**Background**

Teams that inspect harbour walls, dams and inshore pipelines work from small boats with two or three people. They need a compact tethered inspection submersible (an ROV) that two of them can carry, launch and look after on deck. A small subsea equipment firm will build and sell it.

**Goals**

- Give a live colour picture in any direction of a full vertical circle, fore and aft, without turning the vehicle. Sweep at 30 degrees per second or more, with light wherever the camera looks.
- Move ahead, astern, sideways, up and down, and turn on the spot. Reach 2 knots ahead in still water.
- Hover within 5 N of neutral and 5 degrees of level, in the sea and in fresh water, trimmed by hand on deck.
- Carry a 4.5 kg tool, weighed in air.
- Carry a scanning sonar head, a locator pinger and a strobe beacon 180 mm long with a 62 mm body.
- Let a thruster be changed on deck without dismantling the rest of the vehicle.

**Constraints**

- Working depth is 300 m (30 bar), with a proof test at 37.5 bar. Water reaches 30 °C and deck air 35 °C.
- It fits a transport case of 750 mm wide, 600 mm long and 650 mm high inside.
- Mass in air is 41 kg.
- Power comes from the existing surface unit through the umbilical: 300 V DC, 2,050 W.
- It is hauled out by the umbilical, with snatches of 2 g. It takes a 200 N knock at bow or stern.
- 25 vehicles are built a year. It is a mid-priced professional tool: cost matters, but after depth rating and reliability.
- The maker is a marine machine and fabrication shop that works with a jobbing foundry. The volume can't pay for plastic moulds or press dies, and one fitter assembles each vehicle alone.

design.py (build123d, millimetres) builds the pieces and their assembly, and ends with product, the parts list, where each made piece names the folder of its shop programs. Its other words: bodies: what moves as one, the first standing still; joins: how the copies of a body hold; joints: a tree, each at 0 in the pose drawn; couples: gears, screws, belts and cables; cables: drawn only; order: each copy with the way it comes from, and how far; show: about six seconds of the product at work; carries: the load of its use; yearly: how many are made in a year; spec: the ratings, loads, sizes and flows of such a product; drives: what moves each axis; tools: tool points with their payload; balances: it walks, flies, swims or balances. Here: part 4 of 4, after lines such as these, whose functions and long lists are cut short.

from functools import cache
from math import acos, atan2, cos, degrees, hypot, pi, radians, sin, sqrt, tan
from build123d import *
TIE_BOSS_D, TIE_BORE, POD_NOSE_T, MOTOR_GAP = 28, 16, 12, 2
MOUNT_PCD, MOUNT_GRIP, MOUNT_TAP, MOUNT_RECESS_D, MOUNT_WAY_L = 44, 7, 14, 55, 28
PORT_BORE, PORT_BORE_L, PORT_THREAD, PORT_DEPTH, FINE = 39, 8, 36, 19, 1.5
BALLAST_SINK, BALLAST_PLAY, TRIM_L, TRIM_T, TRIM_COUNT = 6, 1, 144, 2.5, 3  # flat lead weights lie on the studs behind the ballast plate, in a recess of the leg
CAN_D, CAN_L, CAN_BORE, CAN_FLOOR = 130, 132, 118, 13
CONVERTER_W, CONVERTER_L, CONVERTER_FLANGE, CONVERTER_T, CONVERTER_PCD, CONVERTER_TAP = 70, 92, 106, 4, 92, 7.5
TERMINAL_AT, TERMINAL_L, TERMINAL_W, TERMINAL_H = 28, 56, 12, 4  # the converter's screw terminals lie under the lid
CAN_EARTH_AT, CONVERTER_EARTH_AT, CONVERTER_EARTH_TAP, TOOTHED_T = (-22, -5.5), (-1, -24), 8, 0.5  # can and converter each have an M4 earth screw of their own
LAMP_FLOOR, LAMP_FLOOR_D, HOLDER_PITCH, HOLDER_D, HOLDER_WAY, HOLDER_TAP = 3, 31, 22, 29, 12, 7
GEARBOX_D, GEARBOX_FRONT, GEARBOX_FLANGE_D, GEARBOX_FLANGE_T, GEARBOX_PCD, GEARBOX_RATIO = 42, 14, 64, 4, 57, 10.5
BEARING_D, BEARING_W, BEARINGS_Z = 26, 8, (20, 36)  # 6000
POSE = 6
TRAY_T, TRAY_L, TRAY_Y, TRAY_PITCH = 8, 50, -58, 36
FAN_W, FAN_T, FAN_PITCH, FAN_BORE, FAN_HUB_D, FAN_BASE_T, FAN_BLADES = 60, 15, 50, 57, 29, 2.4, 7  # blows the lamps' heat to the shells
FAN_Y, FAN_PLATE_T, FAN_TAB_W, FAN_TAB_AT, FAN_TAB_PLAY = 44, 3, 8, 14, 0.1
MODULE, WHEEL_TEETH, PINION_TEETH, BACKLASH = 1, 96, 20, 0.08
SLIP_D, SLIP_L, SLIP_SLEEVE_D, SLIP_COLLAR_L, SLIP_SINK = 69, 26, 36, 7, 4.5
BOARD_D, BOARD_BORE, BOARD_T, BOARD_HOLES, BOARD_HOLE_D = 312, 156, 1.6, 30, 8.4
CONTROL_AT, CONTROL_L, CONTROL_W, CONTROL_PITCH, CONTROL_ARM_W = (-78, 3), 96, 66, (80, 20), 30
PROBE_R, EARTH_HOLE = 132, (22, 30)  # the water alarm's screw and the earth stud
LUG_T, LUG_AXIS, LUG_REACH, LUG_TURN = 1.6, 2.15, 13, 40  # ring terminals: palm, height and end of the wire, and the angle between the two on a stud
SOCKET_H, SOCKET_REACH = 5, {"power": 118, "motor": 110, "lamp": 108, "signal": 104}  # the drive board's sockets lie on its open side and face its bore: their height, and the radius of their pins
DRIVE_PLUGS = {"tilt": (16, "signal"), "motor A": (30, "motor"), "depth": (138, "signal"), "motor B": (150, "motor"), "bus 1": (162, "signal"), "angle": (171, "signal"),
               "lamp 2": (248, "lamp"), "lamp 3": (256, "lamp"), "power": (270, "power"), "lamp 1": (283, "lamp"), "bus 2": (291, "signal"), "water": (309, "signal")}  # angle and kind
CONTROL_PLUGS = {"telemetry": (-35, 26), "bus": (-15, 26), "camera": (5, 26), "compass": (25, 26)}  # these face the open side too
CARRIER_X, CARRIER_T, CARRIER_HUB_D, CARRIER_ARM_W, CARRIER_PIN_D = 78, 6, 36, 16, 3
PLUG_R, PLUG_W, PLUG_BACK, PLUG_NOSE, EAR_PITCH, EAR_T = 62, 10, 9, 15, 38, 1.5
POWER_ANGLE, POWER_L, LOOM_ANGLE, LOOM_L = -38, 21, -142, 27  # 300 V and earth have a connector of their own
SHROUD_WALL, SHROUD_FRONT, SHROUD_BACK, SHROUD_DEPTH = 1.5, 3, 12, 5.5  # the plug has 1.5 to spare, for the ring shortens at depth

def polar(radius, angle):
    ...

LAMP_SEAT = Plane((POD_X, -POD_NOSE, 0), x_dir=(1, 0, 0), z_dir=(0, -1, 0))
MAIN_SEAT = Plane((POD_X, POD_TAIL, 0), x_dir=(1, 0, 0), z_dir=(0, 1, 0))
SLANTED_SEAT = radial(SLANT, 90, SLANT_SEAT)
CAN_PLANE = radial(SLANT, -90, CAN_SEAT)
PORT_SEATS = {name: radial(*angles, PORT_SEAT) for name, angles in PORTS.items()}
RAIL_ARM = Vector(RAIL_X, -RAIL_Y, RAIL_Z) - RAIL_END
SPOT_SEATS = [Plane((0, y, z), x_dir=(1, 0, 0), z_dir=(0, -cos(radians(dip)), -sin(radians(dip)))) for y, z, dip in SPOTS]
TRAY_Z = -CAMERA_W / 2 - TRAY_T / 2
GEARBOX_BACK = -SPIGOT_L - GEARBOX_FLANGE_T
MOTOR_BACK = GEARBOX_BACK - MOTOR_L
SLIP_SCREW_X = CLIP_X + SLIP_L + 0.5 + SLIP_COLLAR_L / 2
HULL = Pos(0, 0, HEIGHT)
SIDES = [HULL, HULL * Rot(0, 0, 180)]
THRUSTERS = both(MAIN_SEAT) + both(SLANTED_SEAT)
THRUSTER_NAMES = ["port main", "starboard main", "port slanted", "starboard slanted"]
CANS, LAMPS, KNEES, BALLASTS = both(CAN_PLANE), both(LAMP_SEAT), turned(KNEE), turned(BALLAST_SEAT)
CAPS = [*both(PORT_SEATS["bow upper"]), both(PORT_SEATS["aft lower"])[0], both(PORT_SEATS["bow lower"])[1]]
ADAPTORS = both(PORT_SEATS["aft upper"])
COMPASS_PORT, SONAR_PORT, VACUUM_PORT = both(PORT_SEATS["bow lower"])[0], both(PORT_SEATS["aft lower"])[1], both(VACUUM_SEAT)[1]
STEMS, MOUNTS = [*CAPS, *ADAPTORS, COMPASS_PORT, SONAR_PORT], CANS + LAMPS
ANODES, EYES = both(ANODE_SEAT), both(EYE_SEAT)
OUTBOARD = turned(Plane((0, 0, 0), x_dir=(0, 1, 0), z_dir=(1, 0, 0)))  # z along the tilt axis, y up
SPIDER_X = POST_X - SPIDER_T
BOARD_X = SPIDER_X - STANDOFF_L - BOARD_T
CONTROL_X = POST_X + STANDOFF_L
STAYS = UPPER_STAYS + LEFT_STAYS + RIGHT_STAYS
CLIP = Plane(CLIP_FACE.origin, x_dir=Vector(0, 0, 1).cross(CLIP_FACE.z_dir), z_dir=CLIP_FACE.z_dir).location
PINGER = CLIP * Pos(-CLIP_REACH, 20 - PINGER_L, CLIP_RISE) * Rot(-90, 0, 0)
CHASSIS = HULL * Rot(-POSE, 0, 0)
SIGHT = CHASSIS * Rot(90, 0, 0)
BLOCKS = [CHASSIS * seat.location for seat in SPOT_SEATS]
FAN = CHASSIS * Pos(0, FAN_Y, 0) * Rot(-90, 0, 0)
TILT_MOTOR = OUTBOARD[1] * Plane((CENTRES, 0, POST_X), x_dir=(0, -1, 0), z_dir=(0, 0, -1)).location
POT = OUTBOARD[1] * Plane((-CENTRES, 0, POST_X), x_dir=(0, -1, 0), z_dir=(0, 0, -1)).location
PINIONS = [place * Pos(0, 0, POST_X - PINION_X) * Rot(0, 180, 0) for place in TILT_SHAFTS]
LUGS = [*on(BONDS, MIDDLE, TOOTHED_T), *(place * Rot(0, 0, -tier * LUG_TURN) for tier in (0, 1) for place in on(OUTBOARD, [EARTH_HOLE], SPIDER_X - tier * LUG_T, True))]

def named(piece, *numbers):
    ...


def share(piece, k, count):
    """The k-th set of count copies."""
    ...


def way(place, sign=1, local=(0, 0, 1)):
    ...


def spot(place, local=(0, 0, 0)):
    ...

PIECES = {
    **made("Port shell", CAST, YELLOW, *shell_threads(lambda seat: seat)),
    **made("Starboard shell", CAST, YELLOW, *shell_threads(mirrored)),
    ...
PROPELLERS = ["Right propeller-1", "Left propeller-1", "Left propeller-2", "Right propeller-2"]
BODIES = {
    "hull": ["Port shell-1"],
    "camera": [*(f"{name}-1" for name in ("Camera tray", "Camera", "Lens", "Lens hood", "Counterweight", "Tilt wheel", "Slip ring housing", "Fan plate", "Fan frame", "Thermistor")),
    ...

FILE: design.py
JOINTS = [
    {"name": "tilt", "type": "hinge", "on": "hull", "moves": "camera", "at": spot(HULL), "axis": [-1, 0, 0], "range": [-180 - POSE, 180 - POSE]},
    {"name": "fan", "type": "hinge", "on": "camera", "moves": "fan", "at": spot(FAN), "axis": way(FAN)},
    {"name": "tilt pinion", "type": "hinge", "on": "hull", "moves": "tilt pinion", "at": spot(TILT_MOTOR), "axis": [-1, 0, 0]},
    {"name": "angle pinion", "type": "hinge", "on": "hull", "moves": "angle pinion", "at": spot(POT), "axis": [-1, 0, 0]},
]
COUPLES = [{"follows": joint, "drive": "tilt", "ratio": -WHEEL_TEETH / PINION_TEETH, "between": [pinion, "Tilt wheel-1"]} for joint, pinion in (("tilt pinion", "Tilt pinion-1"), ("angle pinion", "Tilt pinion-2"))]
# Tilt: 0.7 N m and 35 rpm through 96 : 20, at 90%. Thrusters: 0.17 N m at 19000 rpm through 10.5 : 1, at 90%; about 95 N each. The peaks are the drive board's current limits.
DRIVES = [{"joint": "tilt", "by": ["Tilt motor-1", "Tilt motor shaft-1"], "rated": 3, "peak": 6, "speed": 43}]
# Screws without a lock nut or spring washer, the tie's stud and bush and the lens hood go in with medium threadlocker, which also keeps the sea out of the shells' tapped holes.
JOINS = [
    ["Compass-1", "Compass pod-1", "glue"], ["Thermistor-1", "Camera tray-1", "glue"], ["Beacon strap-1", "Beacon body-1", "clamp"], ["Pinger clip-1", "Pinger-1", "clamp"],
    *([f"{a}-{k}", f"{b}-{k}", "press"] for k in (1, 2) for a, b in (("Bulb", "Bulb holder"), ("Spot socket", "Spot lamp"), ("Tilt bearing outer", "Chassis hub"))),
    *([f"Tilt bearing inner-{k}", "Tie tube-1", "press"] for k in (1, 2)),
    *([f"Stud dowel-{k}", "Closing stud-1", "press"] for k in (1, 2)),
    *([f"{pin}-{k}", f"Carrier-{k}", "press"] for k in (1, 2) for pin in ("Carrier pin", "Guide dowel")),
]
for k, (name, place) in enumerate(zip(THRUSTER_NAMES, THRUSTERS)):
    n = k + 1
    BODIES[f"{name} propeller"] = [PROPELLERS[k], *share("Shaft bearing inner", k, 2), *(f"{piece}-{n}" for piece in ("Propeller shaft", "Gearbox carrier", "Seal face", "Seal washer", "Drive pin", "Propeller washer", "Propeller nut"))]
    BODIES[f"{name} rotor"] = [f"Thruster armature-{n}"]
    JOINTS += [{"name": joint, "type": "hinge", "on": "hull", "moves": body, "at": spot(place, (0, 0, z)), "axis": way(place)}
               for joint, body, z in ((name, f"{name} propeller", BEARINGS_Z[1]), (f"{name} rotor", f"{name} rotor", GEARBOX_BACK))]
    COUPLES.append({"follows": f"{name} rotor", "drive": name, "ratio": GEARBOX_RATIO, "between": [f"Thruster armature-{n}", f"Gearbox carrier-{n}"], "unit": True})
    DRIVES.append({"joint": name, "by": [f"Thruster motor-{n}", f"Thruster armature-{n}"], "rated": 1.6, "peak": 3.2, "speed": 10800})
    JOINS += [*([ring, f"Propeller shaft-{n}", "press"] for ring in share("Shaft bearing inner", k, 2)), [f"Seal seat-{n}", f"Thruster body-{n}", "press"],
              [f"Seal face-{n}", f"Propeller shaft-{n}", "press"], [f"Drive pin-{n}", f"Propeller shaft-{n}", "press"],
              [f"Gearbox carrier-{n}", f"Propeller shaft-{n}", "press"],  # the shaft's flat slides into the carrier's D bore, and the gearbox's own bearing holds the carrier
              *([ring, f"Thruster body-{n}", "press"] for ring in share("Shaft bearing outer", k, 2))]
GUARD_HOOPS = [("Hoop-1", "Stern hoop-1"), ("Stern hoop-2", "Hoop-2")]  # left and right, seen from outside
for k, hoops in enumerate(GUARD_HOOPS):  # the guards are TIG welded in a jig, watertight
    n = k + 1
    seams = [*((f"{tube}-{n}", hoop) for tube in ("Arch", "Rail") for hoop in hoops), (f"Bow-{n}", f"Rail-{n}"), (f"Top bar-{n}", f"Arch-{n}"), (f"Top bar-{n}", f"Bow-{n}"), (f"Guard tab-{n}", f"Bow-{n}"),
             *((stay, f"Arch-{n}") for stay in share("Upper stay", k, 2)), (f"Side stay-{n}", f"Rail-{n}"), (f"Left lower stay-{n}", hoops[0]), (f"Right lower stay-{n}", hoops[1]),
             *((plug, f"Stern hoop-{n}") for plug in share("Tube plug", k, 2))]
    JOINS += [[a, b, "weld"] for a, b in seams]


# Order of assembly


def put(what, way_in=None, travel=60):
    return {"put": [what] if isinstance(what, str) else what, **({"from": way_in, "travel": travel} if way_in else {})}


def built(name, steps, way_in, travel):
    return [{"group": name, "steps": steps}, put(f"@{name}", way_in, travel)]


def stemmed(piece, place, *more, parts=()):
    """A piece that gets its O-ring and screws into a hull port."""
    ring = f"Port O-ring-{next(i for i, stem in enumerate(STEMS) if stem is place) + 1}"
    return built(piece, [put([piece, *parts]), put(ring, way(place, -1), 20), *more], way(place), 40)


def thruster_steps(k):
    n, out, back, across = k + 1, way(THRUSTERS[k]), way(THRUSTERS[k], -1), way(THRUSTERS[k], 1, (1, 0, 0))
    bearing = lambda i: [f"Shaft bearing inner-{2 * k + i}", f"Shaft bearing outer-{2 * k + i}"]
    bench = [put(f"Thruster body-{n}"), put(f"Thruster O-ring-{2 * k + 1}", back, 20), put(f"Thruster O-ring-{2 * k + 2}", back, 15),
             *built(f"shaft {n}", [put(f"Propeller shaft-{n}"), put(bearing(1), back, 30), put(bearing(2), out, 80)], back, 140), put(f"Bore circlip-{n}", back, 45),
             put([f"{piece}-{n}" for piece in ("Gearbox housing", "Gearbox carrier", "Thruster motor", "Thruster armature")], back, 40), put(f"Motor sleeve-{n}", back, 90), put(share("Gearbox screw", k, 4), back, 40),
             put([f"Seal seat-{n}", f"Seal face-{n}"], out, 65), put(f"Seal washer-{n}", out, 45), put(f"Drive pin-{n}", across, 25)]
    return [*built(f"thruster {n}", bench, out, 110), put(share("Flange screw", k, 4), out, 25), put(f"Duct-{n}", out, 110), put(share("Duct washer", k, 4), out, 5), put(share("Duct screw", k, 4), out, 15),
            put(PROPELLERS[k], out, 50), put(f"Propeller washer-{n}", out, 20), put(f"Propeller nut-{n}", out, 20)]


def spider_steps(k):
    """The drive board goes in last, so that every lead is laid and every contact snapped in through the open spider."""
    n, out, inward = k + 1, way(OUTBOARD[k]), way(OUTBOARD[k], -1)
    bench = [put(f"Spider-{n}"), put(share("Standoff", k, 6), inward, 10), put(f"Earth screw-{n}", out, 15)]
    if k:
        bench += [put(["Tilt motor-1", "Tilt motor shaft-1"], out, 25), put(share("Tilt motor screw", 0, 3), inward, 10), put(["Potentiometer-1", "Potentiometer shaft-1"], out, 25), put("Potentiometer nut-1", inward, 25),
                  put(share("Tilt pinion", 0, 2), inward, 20), *(put(f"Pinion screw-{i + 1}", way(PINIONS[i], 1, (0, 1, 0)), 10) for i in (0, 1)), put("Water probe-1", out, 10), put("Probe screw-1", out, 10)]
    else:
        bench += [put(named("Standoff", 13, 14, 15, 16), out, 10), put("Control board-1", out, 10), put(named("Board screw", 13, 14, 15, 16), out, 10)]
    return [*built(f"spider {n}", bench, inward, 110), put(share("Spider screw", k, 6), inward, 30), put([f"Power socket-{n}", f"Loom socket-{n}"], inward, 20),
            put(share("Socket screw", k, 2) + share("Socket screw", k + 2, 2), inward, 10), *(put(f"Earth terminal-{n + i}", inward, 14) for i in (4, 6)), put(f"Earth nut-{n}", inward, 12),
            put(f"Drive board-{n}", inward, 30), put(share("Board screw", k, 6), inward, 10)]


def foot_steps(k):
    """The weights go on and off by hand, while the vehicle stands on its feet."""
    n, down, out = k + 1, way(KNEES[k]), way(BALLASTS[k])
    return [put(f"Foot-{n}", down, 20), put(share("Foot washer", k, 2), down, 60), put(share("Foot screw", k, 2), down, 70), put(share("Ballast stud", k, 2), out, 20),
            put(["Port bow weight-1", "Starboard bow weight-1"][k], out, 55), *(put(piece, out, 45) for piece in (*share("Trim weight", k, TRIM_COUNT), f"Ballast plate-{n}")), *(put(share(piece, k, 2), out, 40) for piece in ("Wave washer", "Wing nut")),
            put(f"Anode-{n}", way(ANODES[k]), 10), put(f"Anode screw-{n}", way(ANODES[k]), 30)]


def half_steps(k):
    n, can, lamp, port = k + 1, way(CANS[k]), way(LAMPS[k]), way(ADAPTORS[k])
    holder = [put(f"Lamp base-{n}"), put(f"Globe O-ring-{n}", lamp, 10), put(f"Bulb holder-{n}", lamp, 20), put(share("Holder screw", k, 2), lamp, 25)]
    bond = lambda i: [put(f"{piece}-{i}", can, 130) for piece in ("Toothed washer", "Earth terminal", "Bonding screw")]
    steps = [put(["Port shell-1", "Starboard shell-1"][k]), put(f"Eye bolt-{n}", way(EYES[k]), 20),
             put(f"Mount O-ring-{n}", can, 10), put(f"Can-{n}", can, 40), put(share("Mount screw", k, 4), can, 140), *bond(n), put(f"Converter-{n}", can, 130), put(share("Converter screw", k, 4), can, 130), *bond(n + 2),
             *built(f"lid {n}", [put(f"Can lid-{n}"), put(f"Lid O-ring-{n}", way(CANS[k], -1), 20)], can, 25),
             put(f"Mount O-ring-{n + 2}", lamp, 10), *built(f"lamp {n}", holder, lamp, 20), put(share("Mount screw", k + 2, 4), lamp, 25),
             put(f"Bulb-{n}", lamp, 20), put(f"Globe-{n}", lamp, 40), put(f"Lamp bezel-{n}", lamp, 70),
             *stemmed(f"Port cap-{n}", CAPS[k]), *stemmed(f"Port cap-{n + 2}", CAPS[k + 2]), *guard_steps(k), *thruster_steps(k), *thruster_steps(k + 2),
             *stemmed(f"Port adaptor-{n}", ADAPTORS[k], put(f"Fitting seal-{n}", port, 10), put(["Umbilical connector-1", "Depth sensor-1"][k], port, 25))]
    if k:
        steps += [*stemmed("Sonar body-1", SONAR_PORT, parts=["Sonar boot-1"]), put("Vacuum seal-1", way(VACUUM_PORT), 10), put("Vacuum plug-1", way(VACUUM_PORT), 20)]
    else:
        steps += stemmed("Compass pod-1", COMPASS_PORT, put("Compass-1", way(COMPASS_PORT, -1), 85))
    return [*steps, *foot_steps(k), *spider_steps(k), put(f"Hull O-ring-{n}", way(OUTBOARD[k], -1), 15)]


def carrier_steps(k):
    """The leads are drawn through the tie with bare contacts, which then snap into the plugs."""
    n, out, inward = k + 1, way(OUTBOARD[k]), way(OUTBOARD[k], -1)
    bench = [put(f"Carrier-{n}"), put(f"Guide dowel-{n}", out, 10), put([f"Power plug-{n}", f"Loom plug-{n}"], inward, 20), put(share("Plug screw", k, 2) + share("Plug screw", k + 2, 2), inward, 10)]
    return [*built(f"carrier {n}", bench, out, 85), put(f"Carrier pin-{n}", way(OUTBOARD[k], -1, (1, 0, 0)), 40)]


def chassis_steps():
    port, starboard, up, down = [1, 0, 0], [-1, 0, 0], way(CHASSIS), way(CHASSIS, -1)
    cheek = lambda k: [put(f"Chassis cheek-{k + 1}"), put(f"Chassis hub-{k + 1}", way(OUTBOARD[k]), 10), put(share("Hub screw", k, 4), way(OUTBOARD[k], -1), 15)]
    camera = [put("Camera tray-1"), put("Camera-1", up, 20), put(share("Camera screw", 0, 2), down, 15), put("Thermistor-1", down, 10), put("Lens-1", way(SIGHT), 10), put("Lens hood-1", way(SIGHT), 35)]
    steps = cheek(0) + built("camera", camera, way(SIGHT), 40)
    for k, block in enumerate(BLOCKS):
        lamp = [put(f"Lamp block-{k + 1}"), put(f"Spot lamp-{k + 1}", way(block), 50), put(f"Lamp baffle-{k + 1}", way(block), 10), put(share("Baffle screw", k, 2), way(block), 12), put(f"Spot socket-{k + 1}", way(block, -1), 12)]
        steps += built(f"spot {k + 1}", lamp, starboard, 70)
    fan = [put("Fan plate-1"), put(["Fan frame-1", "Fan rotor-1"], way(FAN), 10), put(share("Fan screw", 0, 4), way(FAN), 25)]
    steps += [put(share("Cheek screw", 0, 6), port, 15), put("Counterweight-1", starboard, 20), put("Weight screw-1", port, 15), *built("fan", fan, starboard, 20), *built("cheek", cheek(1), starboard, 20),
              put(share("Cheek screw", 1, 6), starboard, 15), put("Weight screw-2", starboard, 15), put("Tie tube-1", port, 200)]
    for k, out in enumerate((port, starboard)):
        steps += [put([f"Tilt bearing inner-{k + 1}", f"Tilt bearing outer-{k + 1}"], out, 120), put(f"Shaft circlip-{k + 1}", out, 115)]
    springs = [put("Closing stud-1"), put(share("Stud dowel", 0, 2), starboard, 15), put("Tie bush-1", starboard, 15),
               *built("springs", [put("Spring screw-1"), put("Spring washer-1", port, 75), put("Disc springs-1", port, 75)], starboard, 45)]
    steps += [put("Tilt wheel-1", starboard, 115), put(share("Wheel washer", 0, 4), starboard, 15), put(share("Wheel screw", 0, 4), starboard, 35),
              put(["Slip ring housing-1", "Slip ring sleeve-1"], port, 115), put(share("Slip ring screw", 0, 2), port, 40), put("Sleeve screw-1", [0, 0, 1], 10), *carrier_steps(0), *carrier_steps(1),
              *built("closure", springs, port, 60), put("Tie stud-1", starboard, 25), put("Tie washer-1", port, 70), put("Tie washer-2", starboard, 70)]
    return steps + [put(f"Tie O-ring-{i + 1}", (port, starboard)[i // 2], 50) for i in range(4)]


def guard_steps(k):
    n, side, out = k + 1, SIDES[k], way(OUTBOARD[k])
    toward = lambda *v: way(side, 1, Vector(*v).normalized())
    weldment = [put(f"Rail-{n}"), put(GUARD_HOOPS[k][0], toward(-RAIL_ARM.X, -RAIL_ARM.Y, -RAIL_ARM.Z), 20), put(GUARD_HOOPS[k][1], toward(-RAIL_ARM.X, RAIL_ARM.Y, -RAIL_ARM.Z), 20),
                *built(f"crown {n}", [put(f"Arch-{n}"), put(f"Top bar-{n}", out, 15), put(f"Bow-{n}", out, 15)], [0, 0, 1], 20),
                put(f"Guard tab-{n}", toward(-1, 0, 0), 15), put([*share("Upper stay", k, 2), f"Side stay-{n}"], toward(-1, 0, -1), 15),
                put(f"Left lower stay-{n}", toward(-3, 8, -1), 15), put(f"Right lower stay-{n}", toward(-3, -8, -1), 15), put(share("Tube plug", k, 2), toward(-1, 0, 0), 10)]
    return [*built(f"guard {n}", weldment, out, 300), *(put(f"{piece}-{i + 1}", way(STAYS[i]), 15) for i in (2 * k, 2 * k + 1, 4 + k, 6 + k) for piece in ("Stay washer", "Stay bolt"))]


# The tie is bolted solid to the starboard shell. The hull is closed and opened lying on that shell, with the tie upright, so that the ring rests on its seat.
# The closing bolt is tightened home: it draws its stud against the port shell, and that loads the disc springs to 3000 N. At 300 m the ring is 1 mm shorter, and they still give 2100 N.
ORDER = [
    *half_steps(1), *built("chassis", chassis_steps(), [1, 0, 0], 220), put("Tie bolt washer-2", [-1, 0, 0], 10), put("Tie bolt-1", [-1, 0, 0], 30),
    put("Viewport ring-1", [1, 0, 0], 320), *built("port half", half_steps(0), [1, 0, 0], 220), put("Tie bolt washer-1", [1, 0, 0], 10), put("Closing bolt-1", [1, 0, 0], 30),
    *built("beacon", [put("Beacon strap-1"), put(["Beacon body-1", "Beacon lens-1"], [0, 0, 1], 100), put(named("Strap screw", 3, 4), [0, -1, 0], 20), put(named("Strap nut", 3, 4), [0, 1, 0], 12)], [0, -1, 0], 45),
    put(named("Strap screw", 1, 2), [0, -1, 0], 20), put(named("Strap nut", 1, 2), [0, 1, 0], 14), put("Clip bolt-1", way(CLIP, -1), 20),
    *built("pinger", [put("Pinger clip-1"), put("Pinger-1", way(PINGER), 130)], way(CLIP), 18), put("Clip nut-1", way(CLIP), 18),
]


def lead(d, colour, *points, body="hull"):
    """A cable through points about the hull's centre; a point may carry its direction as three more numbers."""
    frame, through = CHASSIS if body == "camera" else HULL, []
    for i, p in enumerate(points):
        before, here, after = (Vector(*points[min(max(j, 0), len(points) - 1)][:3]) for j in (i - 1, i, i + 1))
        heading = Vector(*p[3:]) if len(p) > 3 else (here - before).normalized() + (after - here).normalized()
        through.append([body, spot(frame, here), way(frame, 1, heading.normalized())])
    return {"d": d, "finish": f"{colour} rubber", "through": through}


def across(*points):
    """The same points on the starboard side."""
    return [(-p[0], *p[1:3], *((-p[3], *p[4:]) if len(p) > 3 else ())) for p in points]


def away(points):
    return [(*p[:3], *(-v for v in p[3:])) for p in points[::-1]]


def at(seat, z, sign=-1, x=0, y=0):
    return (*seat.from_local_coords((x, y, z)), *(seat.z_dir * sign))


def on_spider(k, x, place, heading=()):
    """A point over a place on a spider, drawn as on the port side."""
    return (x, place[0] * (1 - 2 * k), place[1], *(heading and (heading[0], heading[1] * (1 - 2 * k), heading[2])))


def beside(radius, angle, aside):
    return tuple(Vector(polar(radius, angle)) + Vector(polar(aside, angle + 90)))


def plug(name, k, d=3, aside=0):
    """Through the drive board's bore, and outward into a socket on its open side."""
    (angle, kind), x, bend = DRIVE_PLUGS[name], BOARD_X - SOCKET_H, 3.5 * d
    radius, outward = BOARD_BORE / 2 - 2.5 * d, (0, *polar(1, angle))
    return [on_spider(k, x + bend, beside(radius, angle, aside), (-1, 0, 0)), *(on_spider(k, x, beside(r, angle, aside), outward) for r in (radius + bend, SOCKET_REACH[kind]))]


def control(name):
    u, v = CONTROL_PLUGS[name]
    return [(CONTROL_X - x, CONTROL_AT[0] - u, CONTROL_AT[1] + v, 1, 0, 0) for x in (10, 1)]


def socket(k, angle, aside):
    """Into the back of a spider's socket."""
    return [on_spider(k, SPIDER_X + SHROUD_BACK + x, beside(PLUG_R, angle, aside), (-1, 0, 0)) for x in (2, -1)]

def earth(k, aside=0, tier=0):
    """Into the lower or the upper terminal on a spider's stud."""
    place = Vector(EARTH_HOLE) + Vector(beside(LUG_REACH, tier * LUG_TURN, aside))
    return [on_spider(k, SPIDER_X - tier * LUG_T - LUG_AXIS, tuple(place), (0, *polar(-1, tier * LUG_TURN)))]


def into_bond(k, lug, x, y, bend):
    """Up a can's way, and over into the terminal on the can's floor or on the converter."""
    end, heading = Vector(spot(HULL.inverse() * LUGS[lug], (LUG_REACH, 0, LUG_AXIS))), way(LUGS[lug], -1, (1, 0, 0))
    points = [at(CAN_PLANE, z, 1, x, y) for z in (-MOUNT_WAY_L, CAN_PLANE.to_local_coords(end).Z - bend)] + [(*end, *heading)]
    return [on_spider(k, p[0], p[1:3], p[3:]) for p in points]


def into_can(x, y, terminal):
    """Up the converter's way, and over onto a terminal under the lid."""
    top, way_up, reach = CAN_FLOOR + CONVERTER_L, Vector(x, y), Vector(terminal) - Vector(x, y)
    over = CAN_PLANE.from_local_coords(way_up + reach / 2 + Vector(0, 0, top + (TERMINAL_H + reach.length) / 2))
    return [at(CAN_PLANE, -MOUNT_WAY_L, 1, x, y), at(CAN_PLANE, top, 1, x, y), (*over, *way(CAN_PLANE.location, 1, reach)), at(CAN_PLANE, top + TERMINAL_H - 1, -1, *terminal)]


def into_tie(k, angle, length, side):
    """From the side of a carrier's plug, up the carrier's slot and through a window into the tie."""
    u, swing = 2.5 * side, angle - 100 * side
    return [on_spider(k, CARRIER_X - 6, beside(PLUG_R - 2, angle, -side * length / 2), (0.1, *polar(1, swing))), on_spider(k, 77, (21 * side, -51), (0.3, -side, 0.18)),
            on_spider(k, 83, (u, -28), (0, 0, 1)), on_spider(k, 83, (u, -20), (0, 0, 1)), on_spider(k, 65, (u, -2), (-1, 0, 0))]


def from_umbilical(x, y):
    return [at(PORT_SEATS["aft upper"], z, x=x, y=y) for z in (-14.5, -20)]


# Supply rails and what hangs on them:
#   300 V DC, 7 A: from the surface unit (breaker, earth-fault trip and stop button, which cuts the umbilical) through the connector to the converter in each can.
#     The starboard one gets it through the tie, by the power plugs, which carry nothing else but earth. Earth goes to a stud of each spider; the spiders lie on bare metal of the shells.
#     From each stud one earth lead runs to a screw in the can's floor and one to a screw in the converter's case, each over a toothed washer; the lid is earthed by its bare thread.
#     The umbilical itself is left out: its cable grip hangs on a bridle between the two eye bolts astern, so that no pull reaches the connector or the guards.
#   24 V, 83 A a side: from each converter by two cores of 6 mm2 and an XT90 to its drive board, which takes 37 A at full running.
#     The board's processor cuts the bridges' duty to hold the side to that; unchecked, peaks would reach 69 A.
#     Bridges A and B (16 A) feed that side's main and slanted motors. Each has a shunt in the motor's line, whose comparators disable its gate drivers at 32 A either way.
#     Dimmer 1 (3.1 A, slow 5 A fuse) feeds that side's globe lamp, dimmers 2 and 3 (0.42 A) of the port board the chassis lamps through the loom plug and the slip ring.
#     These two have slow 1 A fuses, and coaxial lamp sockets that no halogen lamp fits.
#     The starboard board's small bridge (held to 1 A) feeds the tilt motor; its inputs read the potentiometer and the water probe.
#   24 V, fused at 2 A, and RS-485: from the port drive board to the control board, and from the starboard one to the sonar and the depth sensor. Only the data and their ground cross the tie.
#     The depth sensor converts for itself, and the control board polls it: a step is 0.8 mbar, or 8 mm of sea.
#   12 V, 0.4 A: from the control board through the slip ring to camera and fan. Video and the camera's thermistor come back the same way; above 45 C the chassis lamps are dimmed, and at 50 C they are cut.
#   5 V: each board's own regulator, for chips, compass, potentiometer and water probe. Telemetry goes up the umbilical isolated, and video from a balanced line driver.
EARTH_WAY = [(96, 49, 50), (115, 40, 38), (128, 28, 4), (108, -4, -64)]  # behind a spider, from its stud down to the can
CABLES = []
for k, side in enumerate((lambda *points: points, across)):
    fore, aft = ("motor B", "motor A")[:: 1 - 2 * k]
    CABLES += [  # the motors' leads have a loop, so that a thruster can be drawn out and unplugged from outside
        *(lead(5.5, colour, *side(*away(into_can(3.5, 3 * s, (TERMINAL_AT + 5, 26 * s))), *plug("power", k, 5.5, 5.5 * s * (1 - 2 * k)))) for colour, s in (("red", 1 - 2 * k), ("black", 2 * k - 1))),
        lead(7, "red", *side((*MAIN_SEAT.from_local_coords((-15, 0, MOTOR_BACK - 4)), -0.8, -0.6, 0), (148, 32, -7), (119, 51, -19), (128, 89, -13), (145, 86, 20), (131, 60, 38), *plug(aft, k, 7))),
        lead(7, "red", *side((*SLANTED_SEAT.from_local_coords((0, -12, MOTOR_BACK - 5)), 0.6, 0, -0.8), (110, -6, 29), (158, -15, 15), (171, -38, 36), (158, -52, 49), (126, -55, 47), *plug(fore, k, 7))),
        lead(4, "white", *side(at(LAMP_SEAT, LAMP_FLOOR), at(LAMP_SEAT, -POD_NOSE_T - 4), (204, -70, -12), (207, -4, -22), (199, 31, -13), (176, 36, -11), (150, 21, -30),
                               *([(112, -10, -52)] if k else [(110, 16, -50)]), *plug("lamp 1", k, 4))),
        *(lead(2.5, "green", *side(*away(earth(k, s, 1)), *(on_spider(k, x, (u - 1.3 * s, v + s)) for x, u, v in EARTH_WAY), *into_bond(k, lug, x, y, bend)))
          for s, lug, x, y, bend in ((1, 0, 0, CAN_EARTH_AT[1], 9), (-1, 2, CONVERTER_EARTH_AT[0], 5.5, 11))),
    ]
CABLES += [
    lead(5.5, "orange", *into_tie(0, POWER_ANGLE, POWER_L, 1), (0, 0, 4), *across(*away(into_tie(1, POWER_ANGLE, POWER_L, 1)))),
    lead(3.5, "grey", *into_tie(0, LOOM_ANGLE, LOOM_L, -1), (0, 0, -4), *across(*away(into_tie(1, LOOM_ANGLE, LOOM_L, -1)))),
    lead(5, "white", *((SLIP_SCREW_X, *polar(r, LOOM_ANGLE), 0, *polar(1, LOOM_ANGLE)) for r in (SLIP_SLEEVE_D / 2 + 1, PLUG_R - PLUG_W / 2 + 1))),
    lead(4, "orange", *from_umbilical(4, -2), (104, 92, 40), (106, 86, -20), (108, 40, -68), (117, 8, -80), *into_can(-4.5, 0, (-TERMINAL_AT - 3, 14))),
    lead(4, "orange", *from_umbilical(0, -5), (110, 96, 40), (112, 88, -16), (121, 66, -36), *socket(0, POWER_ANGLE, 2)),
    lead(4, "orange", *across(*away(socket(1, POWER_ANGLE, 2)), (120, -44, -49), (116, -22, -68), (118, -3, -81), *into_can(-4.5, 0, (-TERMINAL_AT - 3, 14)))),
    lead(2.5, "green", *from_umbilical(4, 3), (102, 70, 53), (93, 49, 38), *earth(0, 1)),
    lead(2.5, "green", *away(earth(0, -1)), (95, 49, 24), (108, 40, 0), (115, 40, -32), *socket(0, POWER_ANGLE, -6)),
    lead(2.5, "green", *across(*away(earth(1)), (95, -47, 24), (108, -38, 0), (115, -38, -33), *socket(1, POWER_ANGLE, -6))),
    lead(3, "grey", *from_umbilical(-3, 3), (95, 71, 66), (79, 42, 52), (78, 0, 42), (80, -34, 32), *control("telemetry")),
    lead(3, "grey", *away(control("bus")), *plug("bus 1", 0)),
    lead(3, "grey", *away(socket(0, LOOM_ANGLE, 1)), (119, -40, -46), (116, 0, -48), (100, 18, -61), *plug("bus 2", 0)),
    lead(3, "black", *away(control("camera")), (89, -86, 21), (82, -88, 0), (87, -82, -26), (110, -75, -40), (115, -62, -38), *socket(0, LOOM_ANGLE, -7)),
    lead(3, "white", *away(socket(0, LOOM_ANGLE, 5)), (115, -40, -50), (102, -22, -61), *plug("lamp 2", 0)),
    lead(3, "white", *away(socket(0, LOOM_ANGLE, 9)), (115, -31, -50), (102, -16, -58), *plug("lamp 3", 0)),
    lead(3, "grey", at(PORT_SEATS["bow lower"], -10), at(PORT_SEATS["bow lower"], -20), (96, -98, -46), (84, -100, -14), (84, -102, 16), *control("compass")),
    lead(3, "grey", *across(*away(socket(1, LOOM_ANGLE, 1)), (118, 40, -45), (118, 0, -52), (98, -20, -64), *plug("bus 2", 1))),
    lead(3, "grey", *across(at(PORT_SEATS["aft lower"], 1 - PORT_DEPTH), at(PORT_SEATS["aft lower"], -26), (108, 94, -24), (100, 92, 14), (91, 78, 26), *plug("bus 1", 1))),
    lead(3, "red", *across((153, -65, 11, 0, 0, 1), (146, -70, 26), (100, -76, 24), *plug("tilt", 1))),
    lead(3, "grey", *across((102, 74, 0, 0, 1, 0), (109, 88, 13), (102, 79, 27), *plug("angle", 1))),
    lead(3, "grey", *across(*from_umbilical(0, 0), (94, 64, 54), *plug("depth", 1))),
    lead(2, "grey", *across((95, -58, -122, 1, 0, 0), (104, -56, -114), (98, -60, -92), (87, -56, -68), *plug("water", 1, 2))),
    lead(3, "white", (52, -27, 21.5, 0, -0.8, 0.6), (44, -50, 40), (24, -54, 46), (8, -44, 58), (0, -44, 76), (0, -63, 84, 0, -1, 0), body="camera"),
    lead(3, "white", (52, -18, -29.5, 0, -0.5, -0.85), (45, -37, -57), (25, -37, -62), (6, -18, -74), at(SPOT_SEATS[1], -48, 1), body="camera"),
    lead(3, "black", (48, -22, 26.5, 0, -0.65, 0.75), (42, -48, 48), (22, -60, 44), (8, -60, 25, 0, 0, -1), body="camera"),
    *(lead(1.2, colour, (50 + s, 22, 26.5, 0, 0.65, 0.75), (42 + s, 36, 44 + s), (20, 45, 48 + s), (-s, FAN_Y + 1.5, FAN_W / 2, 0, 0, -1), body="camera") for colour, s in (("red", 0), ("black", 1.3))),
    lead(1.5, "black", (48, -22, -26.5, 0, -0.65, -0.75), (40, -40, -52), (20, -42, -54), (-10, -42, -40), (-18, TRAY_Y + 5, TRAY_Z - TRAY_T / 2 - 1.5, 0, -1, 0), body="camera"),
]

SPIN = 1440
product = {
    "name": "Inspection ROV",
    "yearly": 25,
    "pieces": PIECES,
    "bodies": BODIES,
    "joins": JOINS,
    "joints": JOINTS,
    "couples": COUPLES,
    "drives": DRIVES,
    # With its leads and 2.9 kg of trim lead it weighs 46.1 kg and displaces 45.1 litres: it hovers in the sea 1 N light and about 2 degrees from level, its weight 13 mm under its lift.
    # All the lead comes off by the wing nuts. Fresh water takes six flat weights less, and a tool on the studs takes the place of lead: without any, the vehicle floats 2.7 kg, which is what a 4.5 kg manipulator weighs in the sea.
    "tools": [{"on": "Ballast plate-1", "at": spot(BALLASTS[0]), "payload_kg": 4.5}],
    "carries": [{"on": ["Ballast plate-1", "Ballast plate-2"], "newtons": 45}],
    "balances": True,
    "cables": CABLES,
    "order": ORDER,
    "show": [
        {"move": {"port main": -SPIN, "starboard main": SPIN}, "seconds": 1.2, "steady": True},
        {"move": {"tilt": -90, "port slanted": SPIN, "starboard slanted": -SPIN}, "seconds": 1.5},
        {"light": True, "seconds": 0.6},
        {"move": {"tilt": 170, "port main": -2 * SPIN, "starboard main": 0, "fan": 2 * SPIN}, "seconds": 2.2},
        {"move": {"tilt": 0, "port slanted": 0, "starboard slanted": 0}, "seconds": 1.5},
    ],
    "spec": {"size": [650, 535, 565], "grams": 41000, "volts": 300, "watts": 2050, "ip": 68,
             "loads": [*({"on": f"Propeller shaft-{k + 1}", "newtons": 95, "way": way(place, -1)} for k, place in enumerate(THRUSTERS)), {"joint": "tilt", "newton_metres": 3},
                       *({"on": f"Top bar-{n}", "newtons": 230, "way": [0, 0, 1]} for n in (1, 2)),  # carried by hand
                       *({"on": f"Eye bolt-{n}", "newtons": 520, "way": [side / 2, 0.87, 0]} for n, side in ((1, -1), (2, 1))),  # snatched out at 2 g on the umbilical's bridle
                       {"on": "Hoop-1", "newtons": 200, "way": [0, 1, 0]}, {"on": "Stern hoop-1", "newtons": 200, "way": [0, -1, 0]}]},  # knocks
}
